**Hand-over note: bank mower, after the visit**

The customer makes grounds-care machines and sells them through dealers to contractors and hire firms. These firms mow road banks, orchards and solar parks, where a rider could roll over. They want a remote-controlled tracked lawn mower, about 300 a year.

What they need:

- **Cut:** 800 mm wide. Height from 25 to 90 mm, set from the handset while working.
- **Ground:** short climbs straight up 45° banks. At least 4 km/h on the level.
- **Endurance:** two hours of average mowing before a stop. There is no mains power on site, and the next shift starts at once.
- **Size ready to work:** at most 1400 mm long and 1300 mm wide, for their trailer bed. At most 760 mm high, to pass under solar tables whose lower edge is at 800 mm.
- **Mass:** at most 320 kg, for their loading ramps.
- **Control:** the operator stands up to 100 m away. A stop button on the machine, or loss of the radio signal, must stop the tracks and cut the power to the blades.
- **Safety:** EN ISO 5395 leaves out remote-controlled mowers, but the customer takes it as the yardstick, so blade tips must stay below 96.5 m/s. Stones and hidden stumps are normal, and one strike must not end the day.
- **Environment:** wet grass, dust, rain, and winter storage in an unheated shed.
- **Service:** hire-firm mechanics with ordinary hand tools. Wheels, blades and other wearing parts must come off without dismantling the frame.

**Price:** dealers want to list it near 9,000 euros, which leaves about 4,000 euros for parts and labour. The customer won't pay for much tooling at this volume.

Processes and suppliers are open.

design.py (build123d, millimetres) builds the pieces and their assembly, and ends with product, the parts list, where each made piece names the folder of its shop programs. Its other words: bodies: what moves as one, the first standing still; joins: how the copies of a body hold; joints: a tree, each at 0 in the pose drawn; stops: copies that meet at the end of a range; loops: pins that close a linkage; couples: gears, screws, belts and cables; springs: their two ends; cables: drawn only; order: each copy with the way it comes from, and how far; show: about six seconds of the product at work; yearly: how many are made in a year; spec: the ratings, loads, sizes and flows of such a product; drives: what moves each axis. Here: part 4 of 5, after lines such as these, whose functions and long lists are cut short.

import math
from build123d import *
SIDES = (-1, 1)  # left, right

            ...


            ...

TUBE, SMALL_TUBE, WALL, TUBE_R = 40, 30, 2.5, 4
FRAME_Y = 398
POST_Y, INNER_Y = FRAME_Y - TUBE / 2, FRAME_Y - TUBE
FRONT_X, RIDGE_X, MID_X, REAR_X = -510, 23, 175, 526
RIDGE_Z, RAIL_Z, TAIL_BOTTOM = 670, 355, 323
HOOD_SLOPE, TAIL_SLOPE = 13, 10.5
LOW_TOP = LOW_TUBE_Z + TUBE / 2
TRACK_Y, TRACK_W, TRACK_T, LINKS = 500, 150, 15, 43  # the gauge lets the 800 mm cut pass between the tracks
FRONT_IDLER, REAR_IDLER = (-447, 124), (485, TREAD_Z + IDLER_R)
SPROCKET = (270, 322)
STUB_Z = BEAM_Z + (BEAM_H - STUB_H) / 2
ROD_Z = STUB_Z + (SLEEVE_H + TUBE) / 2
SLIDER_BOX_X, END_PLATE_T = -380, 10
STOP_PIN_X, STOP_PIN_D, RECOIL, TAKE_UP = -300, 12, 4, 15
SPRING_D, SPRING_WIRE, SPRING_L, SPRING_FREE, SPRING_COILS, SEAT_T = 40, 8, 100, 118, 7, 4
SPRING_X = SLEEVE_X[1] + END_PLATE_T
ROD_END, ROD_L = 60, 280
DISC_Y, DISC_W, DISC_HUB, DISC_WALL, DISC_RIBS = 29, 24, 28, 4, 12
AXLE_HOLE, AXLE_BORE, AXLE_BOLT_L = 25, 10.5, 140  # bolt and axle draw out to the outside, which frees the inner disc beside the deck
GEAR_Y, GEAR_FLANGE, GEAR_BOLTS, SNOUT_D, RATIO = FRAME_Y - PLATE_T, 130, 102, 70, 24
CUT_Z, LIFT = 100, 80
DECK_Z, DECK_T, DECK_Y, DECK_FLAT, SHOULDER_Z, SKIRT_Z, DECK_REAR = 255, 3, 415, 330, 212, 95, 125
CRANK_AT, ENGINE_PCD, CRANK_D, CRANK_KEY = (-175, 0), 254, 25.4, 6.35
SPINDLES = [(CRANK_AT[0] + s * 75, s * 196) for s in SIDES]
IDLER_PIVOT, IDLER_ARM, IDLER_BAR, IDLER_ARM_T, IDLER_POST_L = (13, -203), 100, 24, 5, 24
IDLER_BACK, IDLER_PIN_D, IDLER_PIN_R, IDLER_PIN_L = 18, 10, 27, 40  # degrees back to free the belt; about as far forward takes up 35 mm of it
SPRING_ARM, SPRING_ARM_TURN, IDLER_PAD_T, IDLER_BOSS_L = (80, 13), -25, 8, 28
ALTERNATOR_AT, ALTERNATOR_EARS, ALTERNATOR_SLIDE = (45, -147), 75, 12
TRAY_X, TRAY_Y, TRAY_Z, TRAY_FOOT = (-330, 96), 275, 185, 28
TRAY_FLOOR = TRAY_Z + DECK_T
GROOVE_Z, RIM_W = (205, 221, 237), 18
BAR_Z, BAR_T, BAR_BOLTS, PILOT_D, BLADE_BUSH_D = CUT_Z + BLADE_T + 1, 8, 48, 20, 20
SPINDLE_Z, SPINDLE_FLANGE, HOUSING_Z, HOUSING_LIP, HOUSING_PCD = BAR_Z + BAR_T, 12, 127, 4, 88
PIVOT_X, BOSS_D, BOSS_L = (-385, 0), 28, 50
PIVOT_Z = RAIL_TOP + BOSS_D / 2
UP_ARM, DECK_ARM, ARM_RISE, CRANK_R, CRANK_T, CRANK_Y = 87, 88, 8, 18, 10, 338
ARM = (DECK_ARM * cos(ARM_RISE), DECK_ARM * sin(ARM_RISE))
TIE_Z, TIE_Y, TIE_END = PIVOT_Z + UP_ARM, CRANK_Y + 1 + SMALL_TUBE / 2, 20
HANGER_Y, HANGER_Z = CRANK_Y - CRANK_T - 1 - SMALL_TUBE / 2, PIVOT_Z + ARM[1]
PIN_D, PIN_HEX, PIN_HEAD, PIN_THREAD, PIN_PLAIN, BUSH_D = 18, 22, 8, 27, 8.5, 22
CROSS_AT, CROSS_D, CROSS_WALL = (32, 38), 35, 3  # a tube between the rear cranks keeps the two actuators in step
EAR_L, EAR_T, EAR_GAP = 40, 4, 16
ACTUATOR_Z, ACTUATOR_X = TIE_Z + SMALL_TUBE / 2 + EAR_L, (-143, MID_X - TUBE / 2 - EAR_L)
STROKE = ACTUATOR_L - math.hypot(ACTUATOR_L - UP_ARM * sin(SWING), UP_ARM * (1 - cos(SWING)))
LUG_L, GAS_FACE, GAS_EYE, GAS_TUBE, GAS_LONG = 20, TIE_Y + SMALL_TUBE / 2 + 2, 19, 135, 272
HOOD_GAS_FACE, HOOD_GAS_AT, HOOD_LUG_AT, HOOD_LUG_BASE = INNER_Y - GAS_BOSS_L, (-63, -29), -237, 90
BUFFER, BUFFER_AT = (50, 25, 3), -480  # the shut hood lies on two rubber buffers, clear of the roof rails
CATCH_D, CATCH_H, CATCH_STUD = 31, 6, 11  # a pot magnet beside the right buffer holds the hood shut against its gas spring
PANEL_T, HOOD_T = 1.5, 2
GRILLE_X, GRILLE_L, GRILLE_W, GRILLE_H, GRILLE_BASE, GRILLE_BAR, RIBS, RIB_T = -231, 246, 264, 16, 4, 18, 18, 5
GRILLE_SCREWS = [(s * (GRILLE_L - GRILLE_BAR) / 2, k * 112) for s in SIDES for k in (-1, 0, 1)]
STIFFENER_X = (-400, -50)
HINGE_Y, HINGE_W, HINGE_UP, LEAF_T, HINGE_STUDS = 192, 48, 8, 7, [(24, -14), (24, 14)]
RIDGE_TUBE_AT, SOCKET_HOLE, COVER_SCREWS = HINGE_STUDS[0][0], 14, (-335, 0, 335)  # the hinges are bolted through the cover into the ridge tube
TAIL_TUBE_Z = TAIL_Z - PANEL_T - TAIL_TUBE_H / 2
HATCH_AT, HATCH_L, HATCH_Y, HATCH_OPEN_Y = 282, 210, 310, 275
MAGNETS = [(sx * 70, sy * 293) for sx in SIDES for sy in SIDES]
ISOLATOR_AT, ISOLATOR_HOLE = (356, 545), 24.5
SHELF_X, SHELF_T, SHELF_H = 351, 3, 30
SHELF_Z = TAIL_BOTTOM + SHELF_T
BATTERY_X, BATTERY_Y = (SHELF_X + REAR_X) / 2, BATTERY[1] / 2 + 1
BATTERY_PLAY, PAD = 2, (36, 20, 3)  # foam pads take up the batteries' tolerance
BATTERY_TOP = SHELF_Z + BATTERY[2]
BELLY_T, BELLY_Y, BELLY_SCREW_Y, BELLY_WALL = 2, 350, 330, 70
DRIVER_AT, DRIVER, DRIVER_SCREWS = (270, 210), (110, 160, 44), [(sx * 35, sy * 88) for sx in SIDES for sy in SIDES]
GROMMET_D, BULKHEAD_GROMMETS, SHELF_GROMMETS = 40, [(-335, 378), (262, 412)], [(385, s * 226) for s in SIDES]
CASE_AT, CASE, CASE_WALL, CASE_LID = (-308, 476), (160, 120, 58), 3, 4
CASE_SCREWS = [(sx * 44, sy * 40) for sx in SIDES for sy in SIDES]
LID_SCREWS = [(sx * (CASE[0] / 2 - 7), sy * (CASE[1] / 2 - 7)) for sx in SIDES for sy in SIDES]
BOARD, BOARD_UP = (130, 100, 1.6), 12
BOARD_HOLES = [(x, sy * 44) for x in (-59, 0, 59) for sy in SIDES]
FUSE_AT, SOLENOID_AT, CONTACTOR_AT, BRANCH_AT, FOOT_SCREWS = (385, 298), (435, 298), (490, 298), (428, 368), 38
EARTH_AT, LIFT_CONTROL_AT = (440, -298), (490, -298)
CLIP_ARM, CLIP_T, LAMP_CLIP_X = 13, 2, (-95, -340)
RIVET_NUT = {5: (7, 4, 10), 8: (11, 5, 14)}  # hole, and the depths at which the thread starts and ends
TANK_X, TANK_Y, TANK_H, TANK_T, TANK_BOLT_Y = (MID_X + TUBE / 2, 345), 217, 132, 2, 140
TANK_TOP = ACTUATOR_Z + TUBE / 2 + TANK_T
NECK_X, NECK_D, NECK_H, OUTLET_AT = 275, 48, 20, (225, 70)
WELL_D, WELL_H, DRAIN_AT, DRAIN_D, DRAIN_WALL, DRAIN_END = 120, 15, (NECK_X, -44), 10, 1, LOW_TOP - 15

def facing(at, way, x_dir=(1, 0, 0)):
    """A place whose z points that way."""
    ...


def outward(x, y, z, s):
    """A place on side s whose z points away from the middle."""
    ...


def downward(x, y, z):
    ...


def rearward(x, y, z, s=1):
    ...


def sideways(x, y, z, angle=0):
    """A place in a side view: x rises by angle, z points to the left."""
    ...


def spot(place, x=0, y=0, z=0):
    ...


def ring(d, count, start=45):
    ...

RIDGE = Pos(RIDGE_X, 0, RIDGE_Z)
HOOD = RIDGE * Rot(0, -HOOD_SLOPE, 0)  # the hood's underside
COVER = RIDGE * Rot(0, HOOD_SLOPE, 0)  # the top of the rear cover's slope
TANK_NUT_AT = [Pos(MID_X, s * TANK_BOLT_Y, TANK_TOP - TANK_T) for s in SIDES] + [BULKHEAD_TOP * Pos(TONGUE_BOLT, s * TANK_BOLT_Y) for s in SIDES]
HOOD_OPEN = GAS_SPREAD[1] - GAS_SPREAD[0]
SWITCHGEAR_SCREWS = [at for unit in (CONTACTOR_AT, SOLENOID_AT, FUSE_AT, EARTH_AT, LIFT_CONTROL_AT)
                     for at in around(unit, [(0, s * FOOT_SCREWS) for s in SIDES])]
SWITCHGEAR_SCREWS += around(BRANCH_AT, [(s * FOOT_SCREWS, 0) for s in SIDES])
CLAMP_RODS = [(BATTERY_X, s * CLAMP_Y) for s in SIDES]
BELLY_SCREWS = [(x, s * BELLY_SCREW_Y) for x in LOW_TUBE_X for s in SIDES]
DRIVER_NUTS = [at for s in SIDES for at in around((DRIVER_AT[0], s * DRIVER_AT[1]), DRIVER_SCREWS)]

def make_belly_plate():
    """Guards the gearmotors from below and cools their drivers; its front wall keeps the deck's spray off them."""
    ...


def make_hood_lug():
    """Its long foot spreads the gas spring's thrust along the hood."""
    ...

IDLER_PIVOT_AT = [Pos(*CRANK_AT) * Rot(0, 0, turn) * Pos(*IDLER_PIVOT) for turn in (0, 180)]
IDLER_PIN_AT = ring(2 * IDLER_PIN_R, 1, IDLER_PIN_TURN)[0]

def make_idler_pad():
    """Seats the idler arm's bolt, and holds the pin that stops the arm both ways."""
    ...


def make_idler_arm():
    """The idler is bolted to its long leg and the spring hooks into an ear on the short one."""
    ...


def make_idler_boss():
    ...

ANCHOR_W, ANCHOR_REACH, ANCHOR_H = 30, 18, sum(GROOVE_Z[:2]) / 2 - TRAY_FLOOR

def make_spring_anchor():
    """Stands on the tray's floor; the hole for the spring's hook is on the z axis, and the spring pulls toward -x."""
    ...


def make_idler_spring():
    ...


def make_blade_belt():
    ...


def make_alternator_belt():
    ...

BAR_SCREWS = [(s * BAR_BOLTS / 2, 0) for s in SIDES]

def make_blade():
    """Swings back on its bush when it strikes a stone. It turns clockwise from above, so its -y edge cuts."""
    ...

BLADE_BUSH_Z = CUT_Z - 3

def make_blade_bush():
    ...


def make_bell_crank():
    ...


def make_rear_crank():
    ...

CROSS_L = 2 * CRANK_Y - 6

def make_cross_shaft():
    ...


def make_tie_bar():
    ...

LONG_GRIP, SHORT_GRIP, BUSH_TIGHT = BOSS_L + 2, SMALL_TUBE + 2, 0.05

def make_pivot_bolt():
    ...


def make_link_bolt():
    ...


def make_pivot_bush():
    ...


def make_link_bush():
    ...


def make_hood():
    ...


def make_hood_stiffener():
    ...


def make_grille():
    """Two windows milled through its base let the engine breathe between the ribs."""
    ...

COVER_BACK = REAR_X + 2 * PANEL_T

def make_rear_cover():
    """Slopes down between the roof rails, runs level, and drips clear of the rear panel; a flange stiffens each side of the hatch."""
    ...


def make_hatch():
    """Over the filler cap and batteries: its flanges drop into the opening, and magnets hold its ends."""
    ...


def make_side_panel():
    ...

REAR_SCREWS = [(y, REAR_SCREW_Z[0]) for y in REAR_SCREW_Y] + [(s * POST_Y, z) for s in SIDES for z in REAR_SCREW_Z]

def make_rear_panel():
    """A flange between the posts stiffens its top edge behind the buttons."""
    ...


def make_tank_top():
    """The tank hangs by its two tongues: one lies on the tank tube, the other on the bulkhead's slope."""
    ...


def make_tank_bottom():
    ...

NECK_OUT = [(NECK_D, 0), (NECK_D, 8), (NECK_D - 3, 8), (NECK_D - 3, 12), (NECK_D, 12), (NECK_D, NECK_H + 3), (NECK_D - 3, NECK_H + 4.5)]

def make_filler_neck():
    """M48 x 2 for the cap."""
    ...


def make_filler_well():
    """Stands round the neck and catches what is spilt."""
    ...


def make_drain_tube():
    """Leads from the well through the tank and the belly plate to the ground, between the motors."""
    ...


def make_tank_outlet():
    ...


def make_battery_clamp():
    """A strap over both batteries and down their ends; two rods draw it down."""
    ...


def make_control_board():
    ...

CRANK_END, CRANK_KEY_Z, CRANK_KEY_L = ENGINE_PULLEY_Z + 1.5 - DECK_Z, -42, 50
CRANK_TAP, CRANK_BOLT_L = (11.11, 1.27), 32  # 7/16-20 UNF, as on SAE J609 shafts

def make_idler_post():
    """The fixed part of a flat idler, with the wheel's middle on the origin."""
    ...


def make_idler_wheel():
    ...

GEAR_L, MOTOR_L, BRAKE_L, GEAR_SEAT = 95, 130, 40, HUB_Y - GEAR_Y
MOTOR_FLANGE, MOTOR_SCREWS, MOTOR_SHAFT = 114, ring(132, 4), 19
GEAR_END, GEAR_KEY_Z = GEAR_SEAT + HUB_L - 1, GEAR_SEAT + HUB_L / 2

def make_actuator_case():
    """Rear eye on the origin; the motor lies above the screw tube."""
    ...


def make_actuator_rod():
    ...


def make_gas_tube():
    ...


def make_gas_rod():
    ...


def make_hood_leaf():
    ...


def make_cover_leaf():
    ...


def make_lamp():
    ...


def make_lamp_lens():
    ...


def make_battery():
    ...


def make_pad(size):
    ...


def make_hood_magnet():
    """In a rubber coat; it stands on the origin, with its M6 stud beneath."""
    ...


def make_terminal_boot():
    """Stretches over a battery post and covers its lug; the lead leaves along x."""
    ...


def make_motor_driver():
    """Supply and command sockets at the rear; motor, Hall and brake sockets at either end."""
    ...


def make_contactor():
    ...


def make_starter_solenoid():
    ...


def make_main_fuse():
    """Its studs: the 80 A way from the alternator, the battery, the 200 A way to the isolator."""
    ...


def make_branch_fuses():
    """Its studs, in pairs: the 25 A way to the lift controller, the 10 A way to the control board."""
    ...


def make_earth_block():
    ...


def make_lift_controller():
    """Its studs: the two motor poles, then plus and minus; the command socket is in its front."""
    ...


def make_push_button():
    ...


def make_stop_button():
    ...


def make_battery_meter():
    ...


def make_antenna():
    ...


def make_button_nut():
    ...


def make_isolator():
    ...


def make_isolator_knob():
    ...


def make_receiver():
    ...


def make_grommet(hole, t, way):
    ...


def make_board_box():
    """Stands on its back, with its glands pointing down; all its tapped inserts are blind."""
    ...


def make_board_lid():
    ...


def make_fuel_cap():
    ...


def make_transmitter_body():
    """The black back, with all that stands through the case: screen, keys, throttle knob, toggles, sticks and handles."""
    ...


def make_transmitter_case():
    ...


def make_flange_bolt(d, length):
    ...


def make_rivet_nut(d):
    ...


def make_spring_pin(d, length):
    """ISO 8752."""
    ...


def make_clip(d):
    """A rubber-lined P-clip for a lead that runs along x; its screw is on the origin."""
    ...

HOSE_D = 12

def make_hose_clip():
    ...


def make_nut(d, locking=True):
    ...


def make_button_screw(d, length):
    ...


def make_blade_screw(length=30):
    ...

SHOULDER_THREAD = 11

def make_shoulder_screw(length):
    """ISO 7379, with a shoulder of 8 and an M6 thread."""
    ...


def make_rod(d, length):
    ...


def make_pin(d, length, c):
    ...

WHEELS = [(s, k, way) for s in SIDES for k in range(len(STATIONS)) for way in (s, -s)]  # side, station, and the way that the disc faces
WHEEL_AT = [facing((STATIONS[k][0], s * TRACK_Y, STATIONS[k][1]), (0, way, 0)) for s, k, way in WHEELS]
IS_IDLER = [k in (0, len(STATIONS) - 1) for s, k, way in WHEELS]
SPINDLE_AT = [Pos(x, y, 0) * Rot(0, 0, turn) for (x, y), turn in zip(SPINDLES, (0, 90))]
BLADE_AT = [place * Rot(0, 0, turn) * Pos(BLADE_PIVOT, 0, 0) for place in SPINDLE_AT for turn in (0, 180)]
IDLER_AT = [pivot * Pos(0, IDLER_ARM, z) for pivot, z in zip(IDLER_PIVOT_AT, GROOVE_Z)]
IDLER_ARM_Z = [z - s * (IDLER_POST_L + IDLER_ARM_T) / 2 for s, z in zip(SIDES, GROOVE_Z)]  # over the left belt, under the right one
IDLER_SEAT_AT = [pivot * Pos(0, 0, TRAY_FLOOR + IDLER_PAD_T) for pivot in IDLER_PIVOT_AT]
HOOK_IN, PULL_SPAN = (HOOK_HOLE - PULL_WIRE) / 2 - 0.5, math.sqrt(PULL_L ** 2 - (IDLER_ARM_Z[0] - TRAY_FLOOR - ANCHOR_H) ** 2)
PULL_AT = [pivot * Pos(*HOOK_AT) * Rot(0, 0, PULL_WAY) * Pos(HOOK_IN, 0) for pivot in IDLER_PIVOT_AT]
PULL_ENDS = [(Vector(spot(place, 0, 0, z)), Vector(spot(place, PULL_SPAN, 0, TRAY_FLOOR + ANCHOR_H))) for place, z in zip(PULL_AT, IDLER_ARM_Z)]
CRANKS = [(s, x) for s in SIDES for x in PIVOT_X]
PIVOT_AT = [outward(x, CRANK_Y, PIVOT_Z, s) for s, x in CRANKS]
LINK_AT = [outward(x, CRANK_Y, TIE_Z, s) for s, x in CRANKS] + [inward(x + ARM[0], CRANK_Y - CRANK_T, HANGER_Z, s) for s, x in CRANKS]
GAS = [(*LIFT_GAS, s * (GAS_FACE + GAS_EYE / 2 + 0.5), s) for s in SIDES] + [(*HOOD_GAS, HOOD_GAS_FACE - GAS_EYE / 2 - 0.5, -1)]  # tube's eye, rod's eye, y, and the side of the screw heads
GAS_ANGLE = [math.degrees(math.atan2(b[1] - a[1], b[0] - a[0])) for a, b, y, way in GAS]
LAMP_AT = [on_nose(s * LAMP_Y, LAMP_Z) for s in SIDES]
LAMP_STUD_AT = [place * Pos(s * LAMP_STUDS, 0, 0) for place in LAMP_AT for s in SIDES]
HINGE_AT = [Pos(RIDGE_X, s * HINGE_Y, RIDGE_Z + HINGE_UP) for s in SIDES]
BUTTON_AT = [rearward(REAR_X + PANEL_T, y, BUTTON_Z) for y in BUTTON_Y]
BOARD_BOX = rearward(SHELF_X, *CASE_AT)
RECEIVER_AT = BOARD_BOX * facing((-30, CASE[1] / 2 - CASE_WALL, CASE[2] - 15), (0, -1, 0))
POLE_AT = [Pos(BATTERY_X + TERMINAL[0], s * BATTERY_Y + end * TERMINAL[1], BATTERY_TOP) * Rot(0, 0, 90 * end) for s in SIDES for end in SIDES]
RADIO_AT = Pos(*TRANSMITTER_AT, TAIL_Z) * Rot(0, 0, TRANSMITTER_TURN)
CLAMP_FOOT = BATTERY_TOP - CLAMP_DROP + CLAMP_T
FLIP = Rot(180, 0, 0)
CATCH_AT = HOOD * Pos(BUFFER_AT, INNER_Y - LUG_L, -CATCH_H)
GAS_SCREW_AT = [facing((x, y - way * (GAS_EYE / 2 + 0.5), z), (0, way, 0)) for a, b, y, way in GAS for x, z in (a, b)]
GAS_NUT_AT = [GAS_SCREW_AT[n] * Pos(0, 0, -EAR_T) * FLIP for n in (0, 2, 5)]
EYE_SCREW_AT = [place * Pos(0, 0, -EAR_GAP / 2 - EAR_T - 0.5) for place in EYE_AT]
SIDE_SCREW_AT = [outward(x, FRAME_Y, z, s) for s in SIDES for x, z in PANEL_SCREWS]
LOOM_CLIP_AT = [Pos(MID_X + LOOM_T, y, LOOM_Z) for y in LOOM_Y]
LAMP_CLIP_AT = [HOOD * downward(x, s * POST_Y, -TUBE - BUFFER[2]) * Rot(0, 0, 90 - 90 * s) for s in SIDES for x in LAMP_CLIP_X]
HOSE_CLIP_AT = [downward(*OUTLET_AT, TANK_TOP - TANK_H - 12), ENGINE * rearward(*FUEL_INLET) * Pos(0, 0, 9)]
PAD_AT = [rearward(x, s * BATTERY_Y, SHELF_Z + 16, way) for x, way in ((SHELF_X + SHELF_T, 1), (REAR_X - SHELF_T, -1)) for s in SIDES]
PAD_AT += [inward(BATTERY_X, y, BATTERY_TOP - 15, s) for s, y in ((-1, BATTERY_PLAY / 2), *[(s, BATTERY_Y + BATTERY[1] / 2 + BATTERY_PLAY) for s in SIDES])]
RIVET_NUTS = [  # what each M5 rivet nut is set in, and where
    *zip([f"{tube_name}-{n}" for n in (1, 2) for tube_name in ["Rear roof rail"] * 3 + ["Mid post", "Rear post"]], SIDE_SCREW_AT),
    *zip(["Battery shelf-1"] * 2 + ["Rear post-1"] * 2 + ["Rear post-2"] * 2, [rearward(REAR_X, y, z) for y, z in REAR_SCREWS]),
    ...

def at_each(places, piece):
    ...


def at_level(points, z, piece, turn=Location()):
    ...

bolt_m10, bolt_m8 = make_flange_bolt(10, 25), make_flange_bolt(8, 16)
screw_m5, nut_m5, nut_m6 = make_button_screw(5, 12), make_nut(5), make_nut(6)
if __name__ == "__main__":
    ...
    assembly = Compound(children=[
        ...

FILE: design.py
        *at_each([place * downward(x, y, BAR_Z) for place in SPINDLE_AT for x, y in BAR_SCREWS], make_flange_bolt(10, 20)),  # Bar bolt
        *at_each([place * Pos(0, 0, CUT_Z) for place in BLADE_AT], make_blade()),  # Blade
        *at_each([place * Pos(0, 0, BLADE_BUSH_Z) for place in BLADE_AT], make_blade_bush()),  # Blade bush
        *at_each([place * downward(0, 0, BLADE_BUSH_Z) for place in BLADE_AT], make_blade_screw()),  # Blade screw
        *at_each([place * Pos(0, 0, SPINDLE_Z) for place in BLADE_AT], make_nut(10)),  # Blade nut
        *at_each([pivot * Pos(0, 0, TRAY_FLOOR) for pivot in IDLER_PIVOT_AT], make_idler_pad()),  # Idler pad
        *at_each([pivot * Pos(*IDLER_PIN_AT, TRAY_Z) for pivot in IDLER_PIVOT_AT], make_spring_pin(IDLER_PIN_D, IDLER_PIN_L)),  # Idler stop
        *at_each([pivot * Pos(0, 0, z) for pivot, z in zip(IDLER_PIVOT_AT, IDLER_ARM_Z)], make_idler_arm()),  # Idler arm
        *at_each([pivot * Pos(0, 0, TRAY_FLOOR + ANCHOR_H - IDLER_BOSS_L / 2) for pivot in IDLER_PIVOT_AT], make_idler_boss()),  # Idler boss
        *at_each(IDLER_AT, make_idler_post()),  # Idler post
        *at_each(IDLER_AT, make_idler_wheel()),  # Idler wheel
        *at_each([place * turn * Pos(0, 0, IDLER_POST_L / 2 + IDLER_ARM_T) for place, turn in zip(IDLER_AT, (Location(), FLIP))], bolt_m10),  # Idler bolt
        *at_each([place * Pos(PULL_SPAN + HOOK_IN, 0, TRAY_FLOOR) for place in PULL_AT], make_spring_anchor()),  # Spring anchor
        *at_each([facing(a, b - a, (b - a).cross(Vector(0, 0, 1)).cross(b - a)) for a, b in PULL_ENDS], make_idler_spring()),  # Idler spring
        *at_each([Pos(*CRANK_AT, z) * Rot(0, 0, turn) for z, turn in zip(GROOVE_Z, (0, 180))], make_blade_belt()),  # Blade belt
        Pos(*CRANK_AT, GROOVE_Z[2]) * make_alternator_belt(),  # Alternator belt-1

        *at_each([sideways(PIVOT_X[0], s * (CRANK_Y - CRANK_T / 2), PIVOT_Z) for s in SIDES], make_bell_crank()),  # Bell crank
        *at_each([sideways(PIVOT_X[1], s * (CRANK_Y - CRANK_T / 2), PIVOT_Z) for s in SIDES], make_rear_crank()),  # Rear crank
        sideways(PIVOT_X[1] + CROSS_AT[0], CROSS_L / 2, PIVOT_Z + CROSS_AT[1]) * make_cross_shaft(),  # Cross shaft-1
        *at_each([outward(PIVOT_X[0] - TIE_END, TIE_Y, TIE_Z, s) for s in SIDES], make_tie_bar()),  # Tie bar
        *at_each(PIVOT_AT, make_pivot_bolt()),  # Pivot bolt
        *at_each(LINK_AT + IDLER_SEAT_AT, make_link_bolt()),  # Link bolt
        *at_each([place * Pos(0, 0, 0.3) for place in PIVOT_AT], make_pivot_bush()),  # Pivot bush
        *at_each([place * Pos(0, 0, 0.3) for place in LINK_AT + IDLER_SEAT_AT], make_link_bush()),  # Link bush
        *at_each([place * Pos(0, 0, -CRANK_T) * FLIP for place in PIVOT_AT + LINK_AT] + [pivot * downward(0, 0, TRAY_Z) for pivot in IDLER_PIVOT_AT], make_nut(12)),  # Crank nut
        *at_each([sideways(ACTUATOR_X[1], s * TIE_Y, ACTUATOR_Z) for s in SIDES], make_actuator_case()),  # Actuator case
        *at_each([sideways(ACTUATOR_X[0], s * TIE_Y, ACTUATOR_Z) for s in SIDES], make_actuator_rod()),  # Actuator rod
        *at_each(EYE_SCREW_AT, make_shoulder_screw(EAR_GAP + 2 * EAR_T + 1)),  # Actuator bolt
        *at_each([place * FLIP for place in EYE_SCREW_AT], nut_m6),  # Actuator nut
        *at_each([sideways(a[0], y, a[1], turn) for (a, b, y, way), turn in zip(GAS, GAS_ANGLE)], make_gas_tube()),  # Gas tube
        *at_each([sideways(b[0], y, b[1], turn) for (a, b, y, way), turn in zip(GAS, GAS_ANGLE)], make_gas_rod()),  # Gas rod
        *at_each(GAS_SCREW_AT, make_shoulder_screw(GAS_EYE + 1)),  # Gas screw
        *at_each(GAS_NUT_AT, nut_m6),  # Gas nut

        HOOD * make_hood(),  # Hood-1
        *at_each([HOOD * Pos(x, 0, 0) for x in STIFFENER_X], make_hood_stiffener()),  # Hood stiffener
        HOOD * sideways(HOOD_LUG_AT, HOOD_GAS_FACE + EAR_T / 2, 0, 180) * make_hood_lug(),  # Hood lug-1
        *at_each([HOOD * Pos(BUFFER_AT, s * POST_Y, -BUFFER[2]) for s in SIDES], make_pad(BUFFER)),  # Hood buffer
        CATCH_AT * make_hood_magnet(),  # Hood magnet-1
        CATCH_AT * downward(0, 0, -EAR_T) * nut_m6,  # Magnet nut-1
        HOOD * Pos(GRILLE_X, 0, HOOD_T) * make_grille(),  # Grille-1

        *at_each([HOOD * Pos(GRILLE_X + x, y, HOOD_T + GRILLE_H - 4) for x, y in GRILLE_SCREWS], make_button_screw(5, 25)),  # Grille screw
        *at_each([HOOD * downward(GRILLE_X + x, y, 0) for x, y in GRILLE_SCREWS], nut_m5),  # Grille nut
        *at_each(HINGE_AT, make_hood_leaf()),  # Hood leaf
        *at_each(HINGE_AT, make_cover_leaf()),  # Cover leaf
        *at_each([panel * downward(way * x, s * HINGE_Y + y, z) for panel, way, z in ((HOOD, -1, 0), (COVER, 1, -PANEL_T - WALL)) for s in SIDES for x, y in HINGE_STUDS], nut_m5),  # Hinge nut
        RIDGE * make_rear_cover(),  # Rear cover-1
        COVER * Pos(HATCH_AT, 0, 0) * make_hatch(),  # Hatch-1
        *at_each([COVER * Pos(HATCH_AT + x, y, -3) for x, y in MAGNETS], make_pin(15, 3, 0.15)),  # Hatch magnet
        *at_each([sideways(0, s * (FRAME_Y + PANEL_T / 2), 0) for s in SIDES], make_side_panel()),  # Side panel
        rearward(REAR_X, 0, 0) * make_rear_panel(),  # Rear panel-1
        *at_each([place * Pos(0, 0, PANEL_T) for place in SIDE_SCREW_AT], screw_m5),  # Side screw
        *at_each([rearward(REAR_X + PANEL_T, y, z) for y, z in REAR_SCREWS], screw_m5),  # Rear screw
        *at_each([rearward(COVER_BACK, y, TAIL_TUBE_Z) for y in COVER_SCREWS], screw_m5),  # Cover screw
        *at_each(LAMP_AT, make_lamp()),  # Lamp
        *at_each(LAMP_AT, make_lamp_lens()),  # Lamp lens
        *at_each([place * Pos(0, 0, -PANEL_T) for place in LAMP_STUD_AT], make_pin(5, 12, 0.1)),  # Lamp stud
        *at_each([place * Pos(0, 0, 2) for place in LAMP_STUD_AT], nut_m5),  # Lamp nut

        Pos(0, 0, TANK_TOP) * make_tank_top(),  # Tank top-1
        Pos(0, 0, TANK_TOP) * make_tank_bottom(),  # Tank bottom-1
        Pos(NECK_X, 0, TANK_TOP) * make_filler_neck(),  # Filler neck-1
        Pos(NECK_X, 0, TANK_TOP) * make_filler_well(),  # Filler well-1
        Pos(*DRAIN_AT, DRAIN_END) * make_drain_tube(),  # Drain tube-1
        Pos(*DRAIN_AT, LOW_TOP) * make_grommet(DRAIN_D + 6, BELLY_T, DRAIN_D),  # Drain grommet-1
        Pos(NECK_X, 0, TANK_TOP + NECK_OUT[-1][1]) * make_fuel_cap(),  # Fuel cap-1
        downward(*OUTLET_AT, TANK_TOP - TANK_H) * make_tank_outlet(),  # Tank outlet-1
        *at_each([place * Pos(0, 0, TANK_T) for place in TANK_NUT_AT], bolt_m8),  # Tank bolt
        *at_each(TANK_NUT_AT, make_rivet_nut(8)),  # Tank nut
        *at_each(HOSE_CLIP_AT, make_hose_clip()),  # Hose clip
        *at_level([(BATTERY_X, s * BATTERY_Y) for s in SIDES], SHELF_Z, make_battery()),  # Battery
        *at_each(POLE_AT, make_terminal_boot()),  # Terminal boot
        *at_each(PAD_AT, make_pad(PAD)),  # Battery pad
        Pos(BATTERY_X, 0, BATTERY_TOP) * make_battery_clamp(),  # Battery clamp-1
        *at_level(CLAMP_RODS, CLAMP_FOOT + 14, make_rod(6, 170)),  # Clamp rod
        *at_each([Pos(x, y, z) * turn for z, turn in ((TAIL_BOTTOM, FLIP), (CLAMP_FOOT, Location())) for x, y in CLAMP_RODS], nut_m6),  # Clamp nut
        Pos(0, 0, LOW_TOP) * make_belly_plate(),  # Belly plate-1
        *at_level(BELLY_SCREWS, LOW_TOP + BELLY_T, screw_m5),  # Belly screw
        *at_level([(DRIVER_AT[0], s * DRIVER_AT[1]) for s in SIDES], LOW_TOP + BELLY_T, make_motor_driver()),  # Motor driver
        *at_level(DRIVER_NUTS, LOW_TOP + BELLY_T + 3, screw_m5),  # Driver screw
        Pos(*CONTACTOR_AT, SHELF_Z) * make_contactor(),  # Contactor-1
        Pos(*SOLENOID_AT, SHELF_Z) * make_starter_solenoid(),  # Starter solenoid-1
        Pos(*FUSE_AT, SHELF_Z) * make_main_fuse(),  # Main fuse-1
        Pos(*BRANCH_AT, SHELF_Z) * Rot(0, 0, 90) * make_branch_fuses(),  # Branch fuses-1
        Pos(*EARTH_AT, SHELF_Z) * make_earth_block(),  # Earth block-1
        Pos(*LIFT_CONTROL_AT, SHELF_Z) * make_lift_controller(),  # Lift controller-1
        *at_level(SWITCHGEAR_SCREWS, SHELF_Z + 3, screw_m5),  # Switchgear screw
        BOARD_BOX * make_board_box(),  # Board box-1
        *at_each([BOARD_BOX * downward(x, y, -PANEL_T) for x, y in CASE_SCREWS], make_button_screw(5, 8)),  # Box screw
        BOARD_BOX * Pos(0, 0, BOARD_UP) * make_control_board(),  # Control board-1
        *at_each([BOARD_BOX * Pos(x, y, BOARD_UP + BOARD[2]) for x, y in BOARD_HOLES], make_button_screw(3, 6)),  # Board screw
        RECEIVER_AT * make_receiver(),  # Receiver-1
        BOARD_BOX * Pos(0, 0, CASE[2]) * make_board_lid(),  # Board lid-1
        *at_each([BOARD_BOX * Pos(x, y, CASE[2] + CASE_LID) for x, y in LID_SCREWS], make_button_screw(4, 12)),  # Lid screw
        *at_each([rearward(SHELF_X - PANEL_T, y, z) for y, z in BULKHEAD_GROMMETS], make_grommet(GROMMET_D, PANEL_T, GROMMET_D - 5)),  # Grommet
        *at_level(SHELF_GROMMETS, TAIL_BOTTOM, make_grommet(GROMMET_D, SHELF_T, GROMMET_D - 5)),  # Shelf grommet
        *at_each(LOOM_CLIP_AT[:2], make_clip(9)),  # Cable clip
        *at_each(LOOM_CLIP_AT[2:4], make_clip(6)),  # Loom clip
        LOOM_CLIP_AT[4] * make_clip(HOSE_D),  # Fuel clip-1
        *at_each(LAMP_CLIP_AT, make_clip(4)),  # Lamp clip
        *at_each([place * Pos(0, 0, CLIP_T) for place in LOOM_CLIP_AT + LAMP_CLIP_AT], screw_m5),  # Clip screw
        BUTTON_AT[0] * make_antenna(),  # Antenna-1
        BUTTON_AT[1] * make_battery_meter(),  # Battery meter-1
        BUTTON_AT[2] * make_push_button(),  # Light button-1
        BUTTON_AT[3] * make_push_button(),  # Start button-1
        BUTTON_AT[4] * make_push_button(),  # Engine off button-1
        BUTTON_AT[5] * make_stop_button(),  # Stop button-1
        *at_each([place * Pos(0, 0, -PANEL_T) * FLIP for place in BUTTON_AT], make_button_nut()),  # Button nut
        outward(ISOLATOR_AT[0], FRAME_Y, ISOLATOR_AT[1], 1) * make_isolator(),  # Isolator-1
        outward(ISOLATOR_AT[0], FRAME_Y + PANEL_T, ISOLATOR_AT[1], 1) * make_isolator_knob(),  # Isolator knob-1

        RADIO_AT * make_transmitter_body(),  # Transmitter body-1
        RADIO_AT * make_transmitter_case(),  # Transmitter case-1
    ])


# ---- The product
def c(piece, *numbers):
    return [f"{piece}-{n}" for n in numbers or (1,)]


def every(piece, count, first=1):
    return c(piece, *range(first, first + count))


def made(material, finish, *names, **more):
    return {name: {"folder": name.lower().replace(" ", "_"), "material": material, "finish": finish, **more} for name in names}


def unit(name, **parts):
    """The parts of one bought unit: finish, material, grams and, if it has any, threads."""
    return {part.replace("_", " "): dict(zip(("bought", "finish", "material", "grams", "threads"), (name, *what))) for part, what in parts.items()}


def standard(name, *pieces):
    finish = {"finish": ZINC} if name.startswith(("ISO", "ROD")) else {}
    return {piece: {"bought": name, **finish} for piece in pieces}


def thread(d, pitch, start, end, male=False):
    return {"male": male, "d": d, "pitch": pitch, "from": list(start), "to": list(end)}


def threads(d, pitch, places, z0, z1, male=False):
    return [thread(d, pitch, (x, y, z0), (x, y, z1), male) for x, y in places]


def fastener(name, grams, its_threads, *pieces):
    """A standard part that is drawn here."""
    return unit(name, **{piece: (ZINC, "steel", grams, its_threads) for piece in pieces})


def flange_bolt(d, pitch, length, grams, *pieces):
    return fastener(f"DIN 6921 flange bolt M{d}x{length}, serrated to lock", grams, threads(d, pitch, MIDDLE, 0, -length, True), *pieces)


def rivet_nut(d, pitch, grams, piece):
    return fastener(f"blind rivet nut M{d}, knurled, with a flush head", grams, threads(d, pitch, MIDDLE, -RIVET_NUT[d][1], -RIVET_NUT[d][2]), piece)


MIDDLE = [(0, 0)]
S235, S355, DC01, C45, FREE = "mild steel S235", "structural steel S355", "steel DC01", "steel C45", "free-cutting steel 11SMnPb30"
BLACK, ZINC, DARK = "#16181b paint", "zinc steel", "black plastic"
BARREL = threads(22, 1, MIDDLE, 0, -14, True)

PIECES = {
    **made(S235, BLACK, "Low tube", "Track beam", "Beam box", "Abutment", "Mid post", "Front post", "Rear post", "Side rail", "Front roof rail",
           "Rear roof rail", "Strut", "Front tube", "Tank tube", "Cover tube", "Ridge tube", "Loom bar",
           "Drive plate", "Battery shelf", "Pivot boss", "Actuator ear", "Gas lug", "Gas boss", "Slider sleeve", "Slider box", "Spring plate", "Belly plate",
           "Deck", "Front lip", "Rear lip", "Hanger foot", "Hanger post", "Belt tray", "Tray cover",
           "Tie bar", "Battery clamp", "Filler neck", "Tank outlet", "Beam end", "Beam stub", "Rub strip", "Tray rib", "Idler pad", "Idler arm", "Idler boss",
           "Spring anchor", "Cross shaft", "Hood lug", "Filler well", "Drain tube"),
    **made(S235, "#2b2b2b paint", "Tail pipe"),
    **made(DC01, BLACK, "Nose", "Hood", "Hood stiffener", "Rear cover", "Hatch", "Side panel", "Rear panel", "Inspection plate", "Alternator guard",
           "Bulkhead", "Tank top", "Tank bottom"),
    **made(S355, BLACK, "Axle boss", "Blade bar", "Bell crank", "Rear crank"),
    **made(C45, BLACK, "Sprocket"),
    **made(C45, ZINC, "Sprocket hub", "Engine pulley", "Blade pulley", "Blade bush", "Axle"),
    **made("alloy steel 42CrMo4", ZINC, "Pivot bolt", "Link bolt"),
    **made(C45, "blackened steel", "Spindle"),
    **made(FREE, ZINC, "Shaft cap", "Spring seat", "Inner spacer", "Outer spacer", "Pulley spacer", "Wheel cap", "Wheel spacer"),
    **made("wear steel 450 HB", BLACK, "Blade"),
    **made("spring steel", "#a8552a paint", "Tension spring"),
    **made("spring steel", ZINC, "Idler spring"),
    **made("phosphor bronze", "bronze", "Pivot bush", "Link bush"),
    **made("aluminium 6061-T6", "aluminium", "Spindle housing"),
    **made("aluminium 6063-T6", "#2a2e33 paint", "Grille"),
    **made("PA6-GF30", "#222428 plastic", "Idler disc", "Roller disc"),
    **made("rubber NBR", "black rubber", "Front flap", "Rear flap"),
    **made("FR4", "green", "Control board"),

    **unit("rubber track 150 x 60 x 43 with steel cores", Track=("#43454a rubber", "rubber", 11000)),
    **unit("planetary gearbox 24:1, 150 N m",
           Gear_case=("dark grey paint", "aluminium", 2200,
                      threads(10, 1.5, ring(GEAR_BOLTS * math.sqrt(2), 4), 0, -20) + threads(8, 1.25, MOTOR_SCREWS, -GEAR_L, 15 - GEAR_L)),
           Gear_output=("steel", "steel", 2400, threads(10, 1.5, MIDDLE, GEAR_END, GEAR_END - 26)), Gear_input=("steel", "steel", 180)),
    **unit("brushless motor 24 V 1000 W 3000 rpm with Hall sensors, thermistor and spring brake", Motor_stator=("aluminium", "aluminium", 2900),
           Motor_rotor=("steel", "steel", 1300), Motor_brake=(BLACK, "steel", 900)),
    **unit("vertical-shaft petrol engine 452 cc 16 HP with 24 V starter, throttle servo, fuel cut-off solenoid, tap, filter and pulse pump",
           Engine_block=("aluminium", "aluminium", 18500, threads(8, 1.25, ring(ENGINE_PCD, 4), 0, 25)), Engine_shroud=(DARK, "PA6-GF30", 1800),
           Muffler=("blackened steel", "steel", 1900),
           Crankshaft=("steel", "steel", 9000, threads(*CRANK_TAP, MIDDLE, CRANK_END, CRANK_END + 30))),
    **unit("alternator 28 V 55 A with regulator and pulley",
           Alternator=("aluminium", "aluminium", 3000),
           Alternator_rotor=(ZINC, "steel", 2000)),
    **unit("flat idler pulley 70 with sealed ball bearing, on an M10 post",
           Idler_post=(ZINC, "steel", 70, threads(10, 1.5, MIDDLE, -IDLER_POST_L / 2, IDLER_POST_L / 2)),
           Idler_wheel=(ZINC, "steel", 220)),
    **unit("mower V-belt A30 with aramid cord, 792 pitch length", Blade_belt=("black rubber", "rubber", 90)),
    **unit("cogged V-belt AX30, 792 pitch length", Alternator_belt=("black rubber", "rubber", 85)),
    **unit("linear actuator 24 V 4 A 2500 N, 70 stroke, self-locking, with limit switches", Actuator_case=("aluminium", "aluminium", 1000),
           Actuator_rod=("stainless steel", "stainless steel 304", 200)),
    **unit("gas spring 8/18, 272 long, 300 N, damped in any position", Gas_tube=(BLACK, "steel", 110), Gas_rod=("chrome", "steel", 70)),
    **fastener("ISO 7379 shoulder screw 8x20 M6", 15, threads(6, 1, MIDDLE, 0, -SHOULDER_THREAD, True), "Gas screw"),
    **fastener("ISO 7379 shoulder screw 8x25 M6", 17, threads(6, 1, MIDDLE, 0, -SHOULDER_THREAD, True), "Actuator bolt"),
    **unit("stud hinge 48 x 80, zinc alloy", **{leaf: ("#23262b paint", "zinc", 70,
                                                       [thread(5, 0.8, *(spot(Pos(0, 0, -HINGE_UP) * Rot(0, s * HOOD_SLOPE, 0), s * x, y, seat - z)
                                                                         for z in (0, 11)), True) for x, y in HINGE_STUDS])
                                               for leaf, s, seat in (("Hood_leaf", -1, HOOD_T), ("Cover_leaf", 1, 0))}),
    **unit("LED work lamp 24 V 18 W", Lamp=(BLACK, "aluminium", 230), Lamp_lens=("#f2f4f5 plastic", "PC", 25)),
    **unit("sealed lead-acid battery 12 V 40 Ah", Battery=("dark grey plastic", "ABS", 12500)),
    **unit("self-adhesive EPDM foam pad 36 x 20 x 3", Battery_pad=("black rubber", "foam", 0.4)),
    **unit("self-adhesive EPDM buffer 50 x 25 x 3", Hood_buffer=("black rubber", "rubber", 4)),
    **unit("rubber-coated pot magnet 31 x 6, 89 N, with an M6 stud",
           Hood_magnet=("black rubber", "steel", 26, threads(6, 1, MIDDLE, 0, -CATCH_STUD, True))),
    **unit("insulating boot for an M6 battery post", Terminal_boot=("black rubber", "rubber", 8)),
    **unit("brushless motor driver 24 V 45 A, 90 A peak, IP67, with brake output and thermal cut-back", Motor_driver=("aluminium", "aluminium", 700)),
    **unit("DC contactor 24 V 200 A", Contactor=(DARK, "PA6-GF30", 400)),
    **unit("starter solenoid 24 V 150 A", Starter_solenoid=("#c9a63c paint", "steel", 250)),
    **unit("two-way fuse holder with bolt-down fuses 200 A and 80 A", Main_fuse=(DARK, "PA6-GF30", 110)),
    **unit("twin fuse holder with bolt-down fuses 25 A and 10 A", Branch_fuses=(DARK, "PA6-GF30", 70)),
    **unit("earth bus bar 250 A with three M8 studs", Earth_block=(DARK, "PA6-GF30", 110)),
    **unit("reversing DC motor controller 24 V 30 A, solid-state, with current limit, IP67", Lift_controller=("aluminium", "aluminium", 160)),
    **unit("polycarbonate box 160 x 120 x 58, IP66, with twelve M12 cable glands",
           Board_box=("light grey plastic", "PC", 240, threads(3, 0.5, BOARD_HOLES, BOARD_UP, BOARD_UP - 7) + threads(4, 0.7, LID_SCREWS, CASE[2], CASE[2] - 10)
                      + threads(5, 0.8, CASE_SCREWS, 0, 7.5))),
    **unit("polycarbonate lid 160 x 120 with gasket", Board_lid=("light grey plastic", "PC", 90)),
    **unit("battery isolator switch 24 V 200 A", Isolator=(DARK, "PA6-GF30", 130, threads(24, 1.5, MIDDLE, 0, 12, True))),
    **unit("isolator knob on its M24 ring nut", Isolator_knob=("#f0b81c plastic", "PA6", 20, threads(24, 1.5, MIDDLE, 0, 11))),
    **unit("2.4 GHz receiver 5 V, 8 channels, SBUS", Receiver=(DARK, "ABS", 25)),
    **unit("2.4 GHz panel antenna, 22 mm", Antenna=(DARK, "ABS", 30, BARREL)),
    **unit("panel voltmeter 24 V, 22 mm", Battery_meter=(DARK, "ABS", 25, BARREL)),
    **unit("latching push button 22 mm, 24 V 5 A", Light_button=("white plastic", "PA6", 30, BARREL)),
    **unit("push button 22 mm, green, 24 V 5 A", Start_button=("#1f9d4a plastic", "PA6", 30, BARREL)),
    **unit("push button 22 mm, black, 24 V 5 A", Engine_off_button=(DARK, "PA6", 30, BARREL)),
    **unit("emergency stop button 22 mm, normally closed, twist to release, 24 V 5 A", Stop_button=("#c0281e plastic", "PA6", 45, BARREL)),
    **unit("DIN 929 weld nut M8", Tray_nut=(BLACK, "steel", 5, threads(8, 1.25, MIDDLE, 0, 6.5))),
    **unit("ring nut M22x1", Button_nut=(ZINC, "steel", 8, threads(22, 1, MIDDLE, 0, 5))),
    **unit("rubber grommet for a 40 mm hole in 1.5 mm sheet", Grommet=("black rubber", "rubber", 3)),
    **unit("rubber grommet for a 40 mm hole in 3 mm sheet", Shelf_grommet=("black rubber", "rubber", 4)),
    **unit("NBR grommet for a 16 mm hole in 2 mm sheet", Drain_grommet=("black rubber", "rubber NBR", 1)),
    **unit("fuel cap M48x2 with gasket and roll-over vent", Fuel_cap=("#1f7fc4 plastic", "PA6", 30, threads(NECK_D, 2, MIDDLE, -12, 0))),
    **unit("2.4 GHz transmitter with two sticks and its own battery", Transmitter_body=(DARK, "ABS", 620), Transmitter_case=("#3fd6c0 plastic", "ABS", 90)),
    **unit("DIN 6885 parallel key A 8x7x25", Spindle_key=("steel", "steel", 10)),
    **unit("DIN 6885 parallel key A 8x7x36", Drive_key=("steel", "steel", 15)),
    **unit("square key 6.35 x 50", Crank_key=("steel", "steel", 15)),
    **unit("ISO 8752 spring pin 12x50", Stop_pin=("blackened steel", "spring steel", 28)),
    **unit("ISO 8752 spring pin 10x40", Idler_stop=("blackened steel", "spring steel", 16)),
    **unit("spring band hose clip 12", Hose_clip=(ZINC, "spring steel", 3)),
    **unit("DIN 3016 rubber-lined clip 12", Fuel_clip=(ZINC, "steel", 7)),
    **unit("DIN 3016 rubber-lined clip 9", Cable_clip=(ZINC, "steel", 6)),
    **unit("DIN 3016 rubber-lined clip 6", Loom_clip=(ZINC, "steel", 5)),
    **unit("DIN 3016 rubber-lined clip 4", Lamp_clip=(ZINC, "steel", 4)),
    **fastener("DIN 6921 flange bolt M6x25", 8, threads(6, 1, MIDDLE, 0, -25, True), "Flap bolt"),
    **fastener(f"DIN 6921 flange bolt M10x{AXLE_BOLT_L}", 98, threads(10, 1.5, MIDDLE, 32 - AXLE_BOLT_L, -AXLE_BOLT_L, True), "Axle bolt"),
    **fastener("IFI 111 flange bolt 7/16-20 UNF x 1 1/4, grade 5, serrated to lock", 38, threads(*CRANK_TAP, MIDDLE, 0, -CRANK_BOLT_L, True), "Crank bolt"),
    **fastener("ISO 8678 carriage bolt M8x30", 17, threads(8, 1.25, MIDDLE, -3, -30, True), "Alternator bolt"),
    **flange_bolt(8, 1.25, 16, 14, "Tray bolt", "Tank bolt"), **flange_bolt(8, 1.25, 20, 15, "Engine bolt", "Sprocket bolt"),
    **flange_bolt(10, 1.5, 20, 25, "Bar bolt"), **flange_bolt(10, 1.5, 25, 28, "Cap bolt", "Gearmotor bolt", "Idler bolt"),
    **rivet_nut(5, 0.8, 1.5, "Rivet nut"), **rivet_nut(8, 1.25, 5, "Tank nut"),
    **unit("ball bearing 6004-2RS", Wheel_bearing_inner=("steel", "steel", 23), Wheel_bearing_outer=("steel", "steel", 46)),
    **unit("ball bearing 6205-2RS", Spindle_bearing_inner=("steel", "steel", 42), Spindle_bearing_outer=("steel", "steel", 88)),
    **standard("ISO4762 M8x20", "Motor screw"), **standard("ISO4017 M8x16", "Housing bolt"), **standard("ISO10642 M10x30", "Blade screw"),
    **standard("ISO7380 M5x12", "Side screw", "Rear screw", "Belly screw", "Deck screw", "Driver screw", "Switchgear screw", "Cover screw", "Clip screw"),
    **standard("ISO7380 M5x25", "Grille screw"), **standard("ISO7380 M3x6", "Board screw"), **standard("ISO7380 M4x12", "Lid screw"),
    **standard("ISO7380 M5x8", "Box screw"), **standard("ISO7040 M5", "Grille nut", "Hinge nut", "Lamp nut"),
    **standard("ISO7040 M6", "Flap nut", "Clamp nut", "Actuator nut", "Gas nut", "Magnet nut"), **standard("ISO7040 M8", "Alternator nut"),
    **standard("ISO7040 M10", "Blade nut", "Axle nut"), **standard("ISO7040 M12", "Crank nut"), **standard("ISO4032 M16", "Tension nut"),
    **standard(f"ROD M16x{ROD_L}", "Tension rod"), **standard("ROD M6x170", "Clamp rod"), **standard("STUD M5x12", "Lamp stud"),
    **standard("MAGNET 15x3", "Hatch magnet"),
}
PIECES["Abutment"]["threads"] = threads(16, 2, MIDDLE, 0, END_PLATE_T)
PIECES["Filler neck"]["threads"] = threads(NECK_D, 2, MIDDLE, NECK_OUT[4][1], NECK_OUT[-1][1], True)
PIECES["Pivot bolt"]["threads"] = PIECES["Link bolt"]["threads"] = threads(12, 1.75, MIDDLE, -PIN_PLAIN, -PIN_THREAD, True)

SIDE_NAMES, STATION_NAMES = ("left", "right"), ("front idler", "first roller", "second roller", "rear idler")
DISCS = [f"{'Idler' if big else 'Roller'} disc-{IS_IDLER[:n + 1].count(big)}" for n, big in enumerate(IS_IDLER)]
WHEEL_NAMES = [f"{SIDE_NAMES[s > 0]} {STATION_NAMES[k]} {'outer' if way == s else 'inner'}" for s, k, way in WHEELS]
X, Y, Z = (1, 0, 0), (0, 1, 0), (0, 0, 1)
FRONT, LEFT, BELOW = (-1, 0, 0), (0, -1, 0), (0, 0, -1)
BODIES, JOINTS, JOINS, LOOPS, COUPLES, STOPS, DRIVES, SPRINGS = {"frame": c("Low tube")}, [], [], [], [], [], [], []


def joint(name, kind, on, copies, at, axis, **more):
    """A body with the joint that carries it; both have the one name."""
    BODIES[name] = copies
    JOINTS.append({"name": name, "type": kind, "on": on, "moves": name, "at": list(at), "axis": list(axis), **more})


def join(how, first, *others):
    JOINS.extend([first, other, how] for other in others)


def gas_spring(n, name, to):
    a, b, y, way = GAS[n - 1]
    joint(f"{name} gas tube", "hinge", "frame", c("Gas tube", n), (a[0], y, a[1]), Y)
    joint(f"{name} gas rod", "slide", f"{name} gas tube", c("Gas rod", n), (b[0], y, b[1]), (cos(GAS_ANGLE[n - 1]), 0, sin(GAS_ANGLE[n - 1])))
    LOOPS.append({"between": [f"{name} gas rod", to], "at": [b[0], y, b[1]], "axis": Y})


for n, (s, side) in enumerate(zip(SIDES, SIDE_NAMES), 1):
    first, axis = 8 * n - 7, (SPROCKET[0], s * TRACK_Y, SPROCKET[1])
    joint(f"{side} tensioner", "slide", "frame",
          [*[f"{piece}-{n}" for piece in ("Slider sleeve", "Slider box", "Spring plate")], *[f"{piece}-{4 * n - 3}" for piece in ("Axle boss", "Axle", "Axle bolt", "Axle nut")],
           *every("Wheel bearing inner", 4, 2 * first - 1), *every("Wheel spacer", 2, first), *every("Wheel cap", 2, first)],
          (FRONT_IDLER[0], s * TRACK_Y, STUB_Z), X, range=[0, RECOIL])
    STOPS += [{"joint": f"{side} tensioner", "at": RECOIL, "between": [f"Spring plate-{n}", f"Spring seat-{n}"]},
              {"joint": f"{side} tensioner", "at": 0, "between": [DISCS[first - 1], f"Track-{n}"]}]
    SPRINGS.append({"copy": f"Tension spring-{n}", "from": ["frame", [SPRING_X + SPRING_L, s * TRACK_Y, ROD_Z]],
                    "to": [f"{side} tensioner", [SPRING_X, s * TRACK_Y, ROD_Z]]})
    joint(f"{side} track", "hinge", "frame", [*c("Gear output", n), *c("Drive key", n), *c("Sprocket hub", n), *c("Sprocket", n),
                                              *every("Sprocket bolt", 4, 4 * n - 3), *c("Shaft cap", n), *c("Cap bolt", n)], axis, LEFT)
    joint(f"{side} rotor", "hinge", "frame", [*c("Motor rotor", n), *c("Gear input", n)], axis, LEFT)
    COUPLES.append({"follows": f"{side} rotor", "drive": f"{side} track", "ratio": RATIO, "between": [f"Gear input-{n}", f"Gear output-{n}"], "unit": True})
    join("press", f"Gear input-{n}", f"Motor rotor-{n}")  # the gearbox's own clamp collar grips the motor shaft
    DRIVES.append({"joint": f"{side} track", "by": [f"Motor stator-{n}", f"Motor rotor-{n}"], "rated": 68, "peak": 137, "speed": 3000 * 6 / RATIO,
                   "brake": True})
for n, ((s, k, way), name, wheel) in enumerate(zip(WHEELS, WHEEL_NAMES, DISCS), 1):
    side, rings = SIDE_NAMES[s > 0], every("Wheel bearing outer", 2, 2 * n - 1)
    joint(name, "hinge", "frame" if k else f"{side} tensioner", [wheel, *rings], spot(WHEEL_AT[n - 1], 0, 0, DISC_Y + DISC_HUB / 2), LEFT)
    COUPLES.append({"follows": name, "drive": f"{side} track", "between": [wheel, f"Sprocket-{1 + (s > 0)}"], "belt": f"Track-{1 + (s > 0)}"})
    join("press", wheel, *rings)


# Lift
def crank_pins(*numbers):
    return [copy for n in numbers for copy in (*c("Pivot bolt", n), *c("Link bolt", n, n + 4), *c("Crank nut", n, n + 4, n + 8))]


for n, (s, side) in enumerate(zip(SIDES, SIDE_NAMES), 1):
    joint(f"{side} front crank", "hinge", "frame", [*c("Bell crank", n), *crank_pins(2 * n - 1)], (PIVOT_X[0], s * CRANK_Y, PIVOT_Z), Y)
joint("rear cranks", "hinge", "frame", [*every("Rear crank", 2), *c("Cross shaft"), *crank_pins(2, 4)], (PIVOT_X[1], -CRANK_Y, PIVOT_Z), Y)
join("weld", "Cross shaft-1", *every("Rear crank", 2))
for n, ((s, x), name) in enumerate(zip(CRANKS, ("left front crank", "rear cranks", "right front crank", "rear cranks")), 1):
    if n > 1:
        LOOPS.append({"between": ["deck", name], "at": [x + ARM[0], s * HANGER_Y, HANGER_Z], "axis": Y})
    join("press", f"Pivot bush-{n}", f"Pivot boss-{n}")
    join("press", f"Link bush-{n}", f"Tie bar-{(n + 1) // 2}")
    join("press", f"Link bush-{n + 4}", f"Hanger post-{n}")
    join("weld", f"Hanger foot-{n}", "Deck-1", f"Hanger post-{n}")
joint("deck", "hinge", "left front crank",
      [*c("Deck"), *c("Front lip"), *c("Rear lip"), *c("Front flap"), *c("Rear flap"), *every("Flap bolt", 12), *every("Flap nut", 12),
       *every("Hanger foot", 4), *every("Hanger post", 4), *every("Link bush", 4, 5), *c("Engine block"), *c("Engine shroud"), *c("Muffler"),
       *every("Engine bolt", 4), *c("Alternator"), *every("Alternator bolt", 2), *every("Alternator nut", 2), *c("Alternator guard"), *c("Hose clip", 2),
       *every("Inspection plate", 2), *every("Deck screw", 8), *[f"Rivet nut-{n}" for n, (host, place) in enumerate(RIVET_NUTS, 1) if host == "Deck-1"],
       *c("Belt tray"), *c("Tray cover"), *every("Tray bolt", 10), *every("Tray nut", 10),
       *every("Spindle housing", 2), *every("Housing bolt", 8), *every("Spindle bearing outer", 4), *every("Outer spacer", 2), *every("Tray rib", 2),
       *every("Idler pad", 2), *every("Idler stop", 2), *every("Spring anchor", 2), *every("Idler spring", 2), *every("Link bolt", 2, 9),
       *every("Crank nut", 2, 13), *every("Rub strip", 2), *c("Tail pipe"), *every("Blade belt", 2), *c("Alternator belt")],
      (PIVOT_X[0] + ARM[0], -HANGER_Y, HANGER_Z), Y)
for n, (s, side) in enumerate(zip(SIDES, SIDE_NAMES), 1):
    joint(f"{side} tie bar", "hinge", f"{side} front crank",
          [*c("Tie bar", n), *every("Link bush", 2, 2 * n - 1), *every("Actuator ear", 2, 2 * n + 3), *c("Actuator bolt", 2 * n - 1),
           *c("Actuator nut", 2 * n - 1), *c("Gas boss", n), *c("Gas screw", 2 * n)], (PIVOT_X[0], s * TIE_Y, TIE_Z), Y)
    joint(f"{side} actuator", "hinge", "frame", c("Actuator case", n), (ACTUATOR_X[1], s * TIE_Y, ACTUATOR_Z), Y)
    joint(f"{side} lift", "slide", f"{side} actuator", c("Actuator rod", n), (ACTUATOR_X[0], s * TIE_Y, ACTUATOR_Z), FRONT, range=[-STROKE, 0])
    LOOPS += [{"between": [f"{side} tie bar", "rear cranks"], "at": [PIVOT_X[1], s * TIE_Y, TIE_Z], "axis": Y},
              {"between": [f"{side} lift", f"{side} tie bar"], "at": [ACTUATOR_X[0], s * TIE_Y, ACTUATOR_Z], "axis": Y}]
    DRIVES.append({"joint": f"{side} lift", "by": [f"Actuator case-{n}", f"Actuator rod-{n}"], "rated": 2500, "peak": 2500, "speed": 8, "brake": True})
    gas_spring(n, side, f"{side} tie bar")

joint("engine", "hinge", "deck", [*c("Crankshaft"), *c("Crank key"), *c("Engine pulley"), *c("Shaft cap", 5), *c("Crank bolt")], (*CRANK_AT, DECK_Z), BELOW)
DRIVES.append({"joint": "engine", "by": ["Engine block-1", "Crankshaft-1"], "rated": 30, "peak": 32, "speed": 3600 * 6})
joint("alternator", "hinge", "deck", c("Alternator rotor"), (*ALTERNATOR_AT, DECK_Z), BELOW)
COUPLES.append({"follows": "alternator", "drive": "engine", "between": ["Alternator rotor-1", "Engine pulley-1"], "belt": "Alternator belt-1"})

for n, side in enumerate(SIDE_NAMES, 1):
    pair = (2 * n - 1, 2 * n)
    joint(f"{side} spindle", "hinge", "deck",
          [*c("Spindle", n), *c("Spindle bearing inner", *pair), *c("Inner spacer", n), *c("Pulley spacer", n), *c("Blade pulley", n), *c("Spindle key", n),
           *c("Shaft cap", 2 + n), *c("Cap bolt", 2 + n), *c("Blade bar", n), *c("Bar bolt", *pair), *c("Blade bush", *pair),
           *c("Blade screw", *pair), *c("Blade nut", *pair)], (*SPINDLES[n - 1], TRAY_Z), BELOW)
    arm, (hook, anchor) = f"{side} idler arm", PULL_ENDS[n - 1]
    joint(arm, "hinge", "deck", [*c("Idler arm", n), *c("Idler boss", n), *c("Link bush", 8 + n), *c("Idler post", n), *c("Idler bolt", n)],
          spot(IDLER_SEAT_AT[n - 1], 0, 0, SHORT_GRIP / 2), Z, range=[-IDLER_BACK, 0])
    STOPS += [{"joint": arm, "at": -IDLER_BACK, "between": [f"Idler arm-{n}", f"Idler stop-{n}"]},
              {"joint": arm, "at": 0, "between": [f"Idler wheel-{n}", f"Blade belt-{n}"]}]
    SPRINGS.append({"copy": f"Idler spring-{n}", "from": [arm, list(hook)], "to": ["deck", list(anchor)]})
    join("weld", f"Idler boss-{n}", f"Idler arm-{n}")
    join("weld", "Belt tray-1", f"Idler pad-{n}", f"Spring anchor-{n}", f"Tray rib-{n}")
    join("press", f"Link bush-{8 + n}", f"Idler boss-{n}")
    join("press", f"Idler stop-{n}", f"Idler pad-{n}")
    joint(f"{side} belt idler", "hinge", arm, c("Idler wheel", n), spot(IDLER_AT[n - 1]), BELOW)
    COUPLES += [{"follows": f"{side} spindle", "drive": "engine", "between": [f"Blade pulley-{n}", "Engine pulley-1"], "belt": f"Blade belt-{n}"},
                {"follows": f"{side} belt idler", "drive": "engine", "between": [f"Idler wheel-{n}", "Engine pulley-1"], "belt": f"Blade belt-{n}",
                 "crossed": True}]
    for k in pair:
        joint(f"blade {k}", "hinge", f"{side} spindle", c("Blade", k), spot(BLADE_AT[k - 1], 0, 0, CUT_Z), Z, holds_by="load")
        join("press", f"Spindle bearing inner-{k}", f"Spindle-{n}")
        join("press", f"Spindle bearing outer-{k}", f"Spindle housing-{n}")

# Hood
joint("hood", "hinge", "frame",
      [*c("Hood"), *every("Hood stiffener", 2), *c("Hood lug"), *c("Gas screw", 6), *c("Gas nut", 3), *c("Grille"),
       *every("Grille screw", 6), *every("Grille nut", 6), *every("Hood leaf", 2), *every("Hinge nut", 4)],
      (RIDGE_X, 0, RIDGE_Z + HINGE_UP), Y, range=[0, HOOD_OPEN], holds_by=["Gas tube-3", "Gas rod-3"])
gas_spring(3, "hood", "hood")
STOPS += [{"joint": "hood", "at": 0, "between": ["Hood-1", "Hood buffer-1"]}, {"joint": "hood", "at": HOOD_OPEN, "between": ["Gas rod-3", "Gas tube-3"]}]

# Welds: TIG on the nose, hood and tank, MIG on the rest
for n in (1, 2):
    join("weld", f"Beam box-{n}", "Low tube-1", "Low tube-2", f"Track beam-{n}", f"Abutment-{n}", f"Strut-{n}")
    join("weld", f"Track beam-{n}", *every("Axle boss", 3, 4 * n - 2), f"Beam end-{n}")
    join("weld", f"Beam end-{n}", f"Beam stub-{n}")
    join("weld", f"Mid post-{n}", "Low tube-1", f"Side rail-{n}", f"Drive plate-{n}", f"Rear roof rail-{n}", "Tank tube-1", "Loom bar-1",
         f"Actuator ear-{2 * n}")
    join("weld", f"Side rail-{n}", f"Strut-{n}", f"Front post-{n}", *every("Pivot boss", 2, 2 * n - 1), f"Gas lug-{n}")
    join("weld", f"Front post-{n}", "Front tube-1", f"Front roof rail-{n}", "Nose-1")
    join("weld", f"Drive plate-{n}", "Low tube-2", f"Rear post-{n}", "Battery shelf-1", "Bulkhead-1")
    join("weld", f"Rear roof rail-{n}", f"Front roof rail-{n}", f"Rear post-{n}", "Ridge tube-1")
    join("weld", f"Rear post-{n}", "Cover tube-1", "Battery shelf-1")
    join("weld", "Tank tube-1", f"Actuator ear-{2 * n - 1}")
    join("weld", f"Tie bar-{n}", *every("Actuator ear", 2, 2 * n + 3), f"Gas boss-{n}")
    join("weld", f"Slider sleeve-{n}", f"Slider box-{n}", f"Axle boss-{4 * n - 3}")
    join("weld", f"Slider box-{n}", f"Spring plate-{n}")
    join("press", f"Stop pin-{n}", f"Beam stub-{n}")
    join("glue", f"Front roof rail-{n}", f"Hood buffer-{n}")
    join("press", f"Battery-{n}", *every("Terminal boot", 2, 2 * n - 1))
for n, (host, place) in enumerate(RIVET_NUTS, 1):
    join("crimp", f"Rivet nut-{n}", host)
join("crimp", "Tank tube-1", *every("Tank nut", 2))
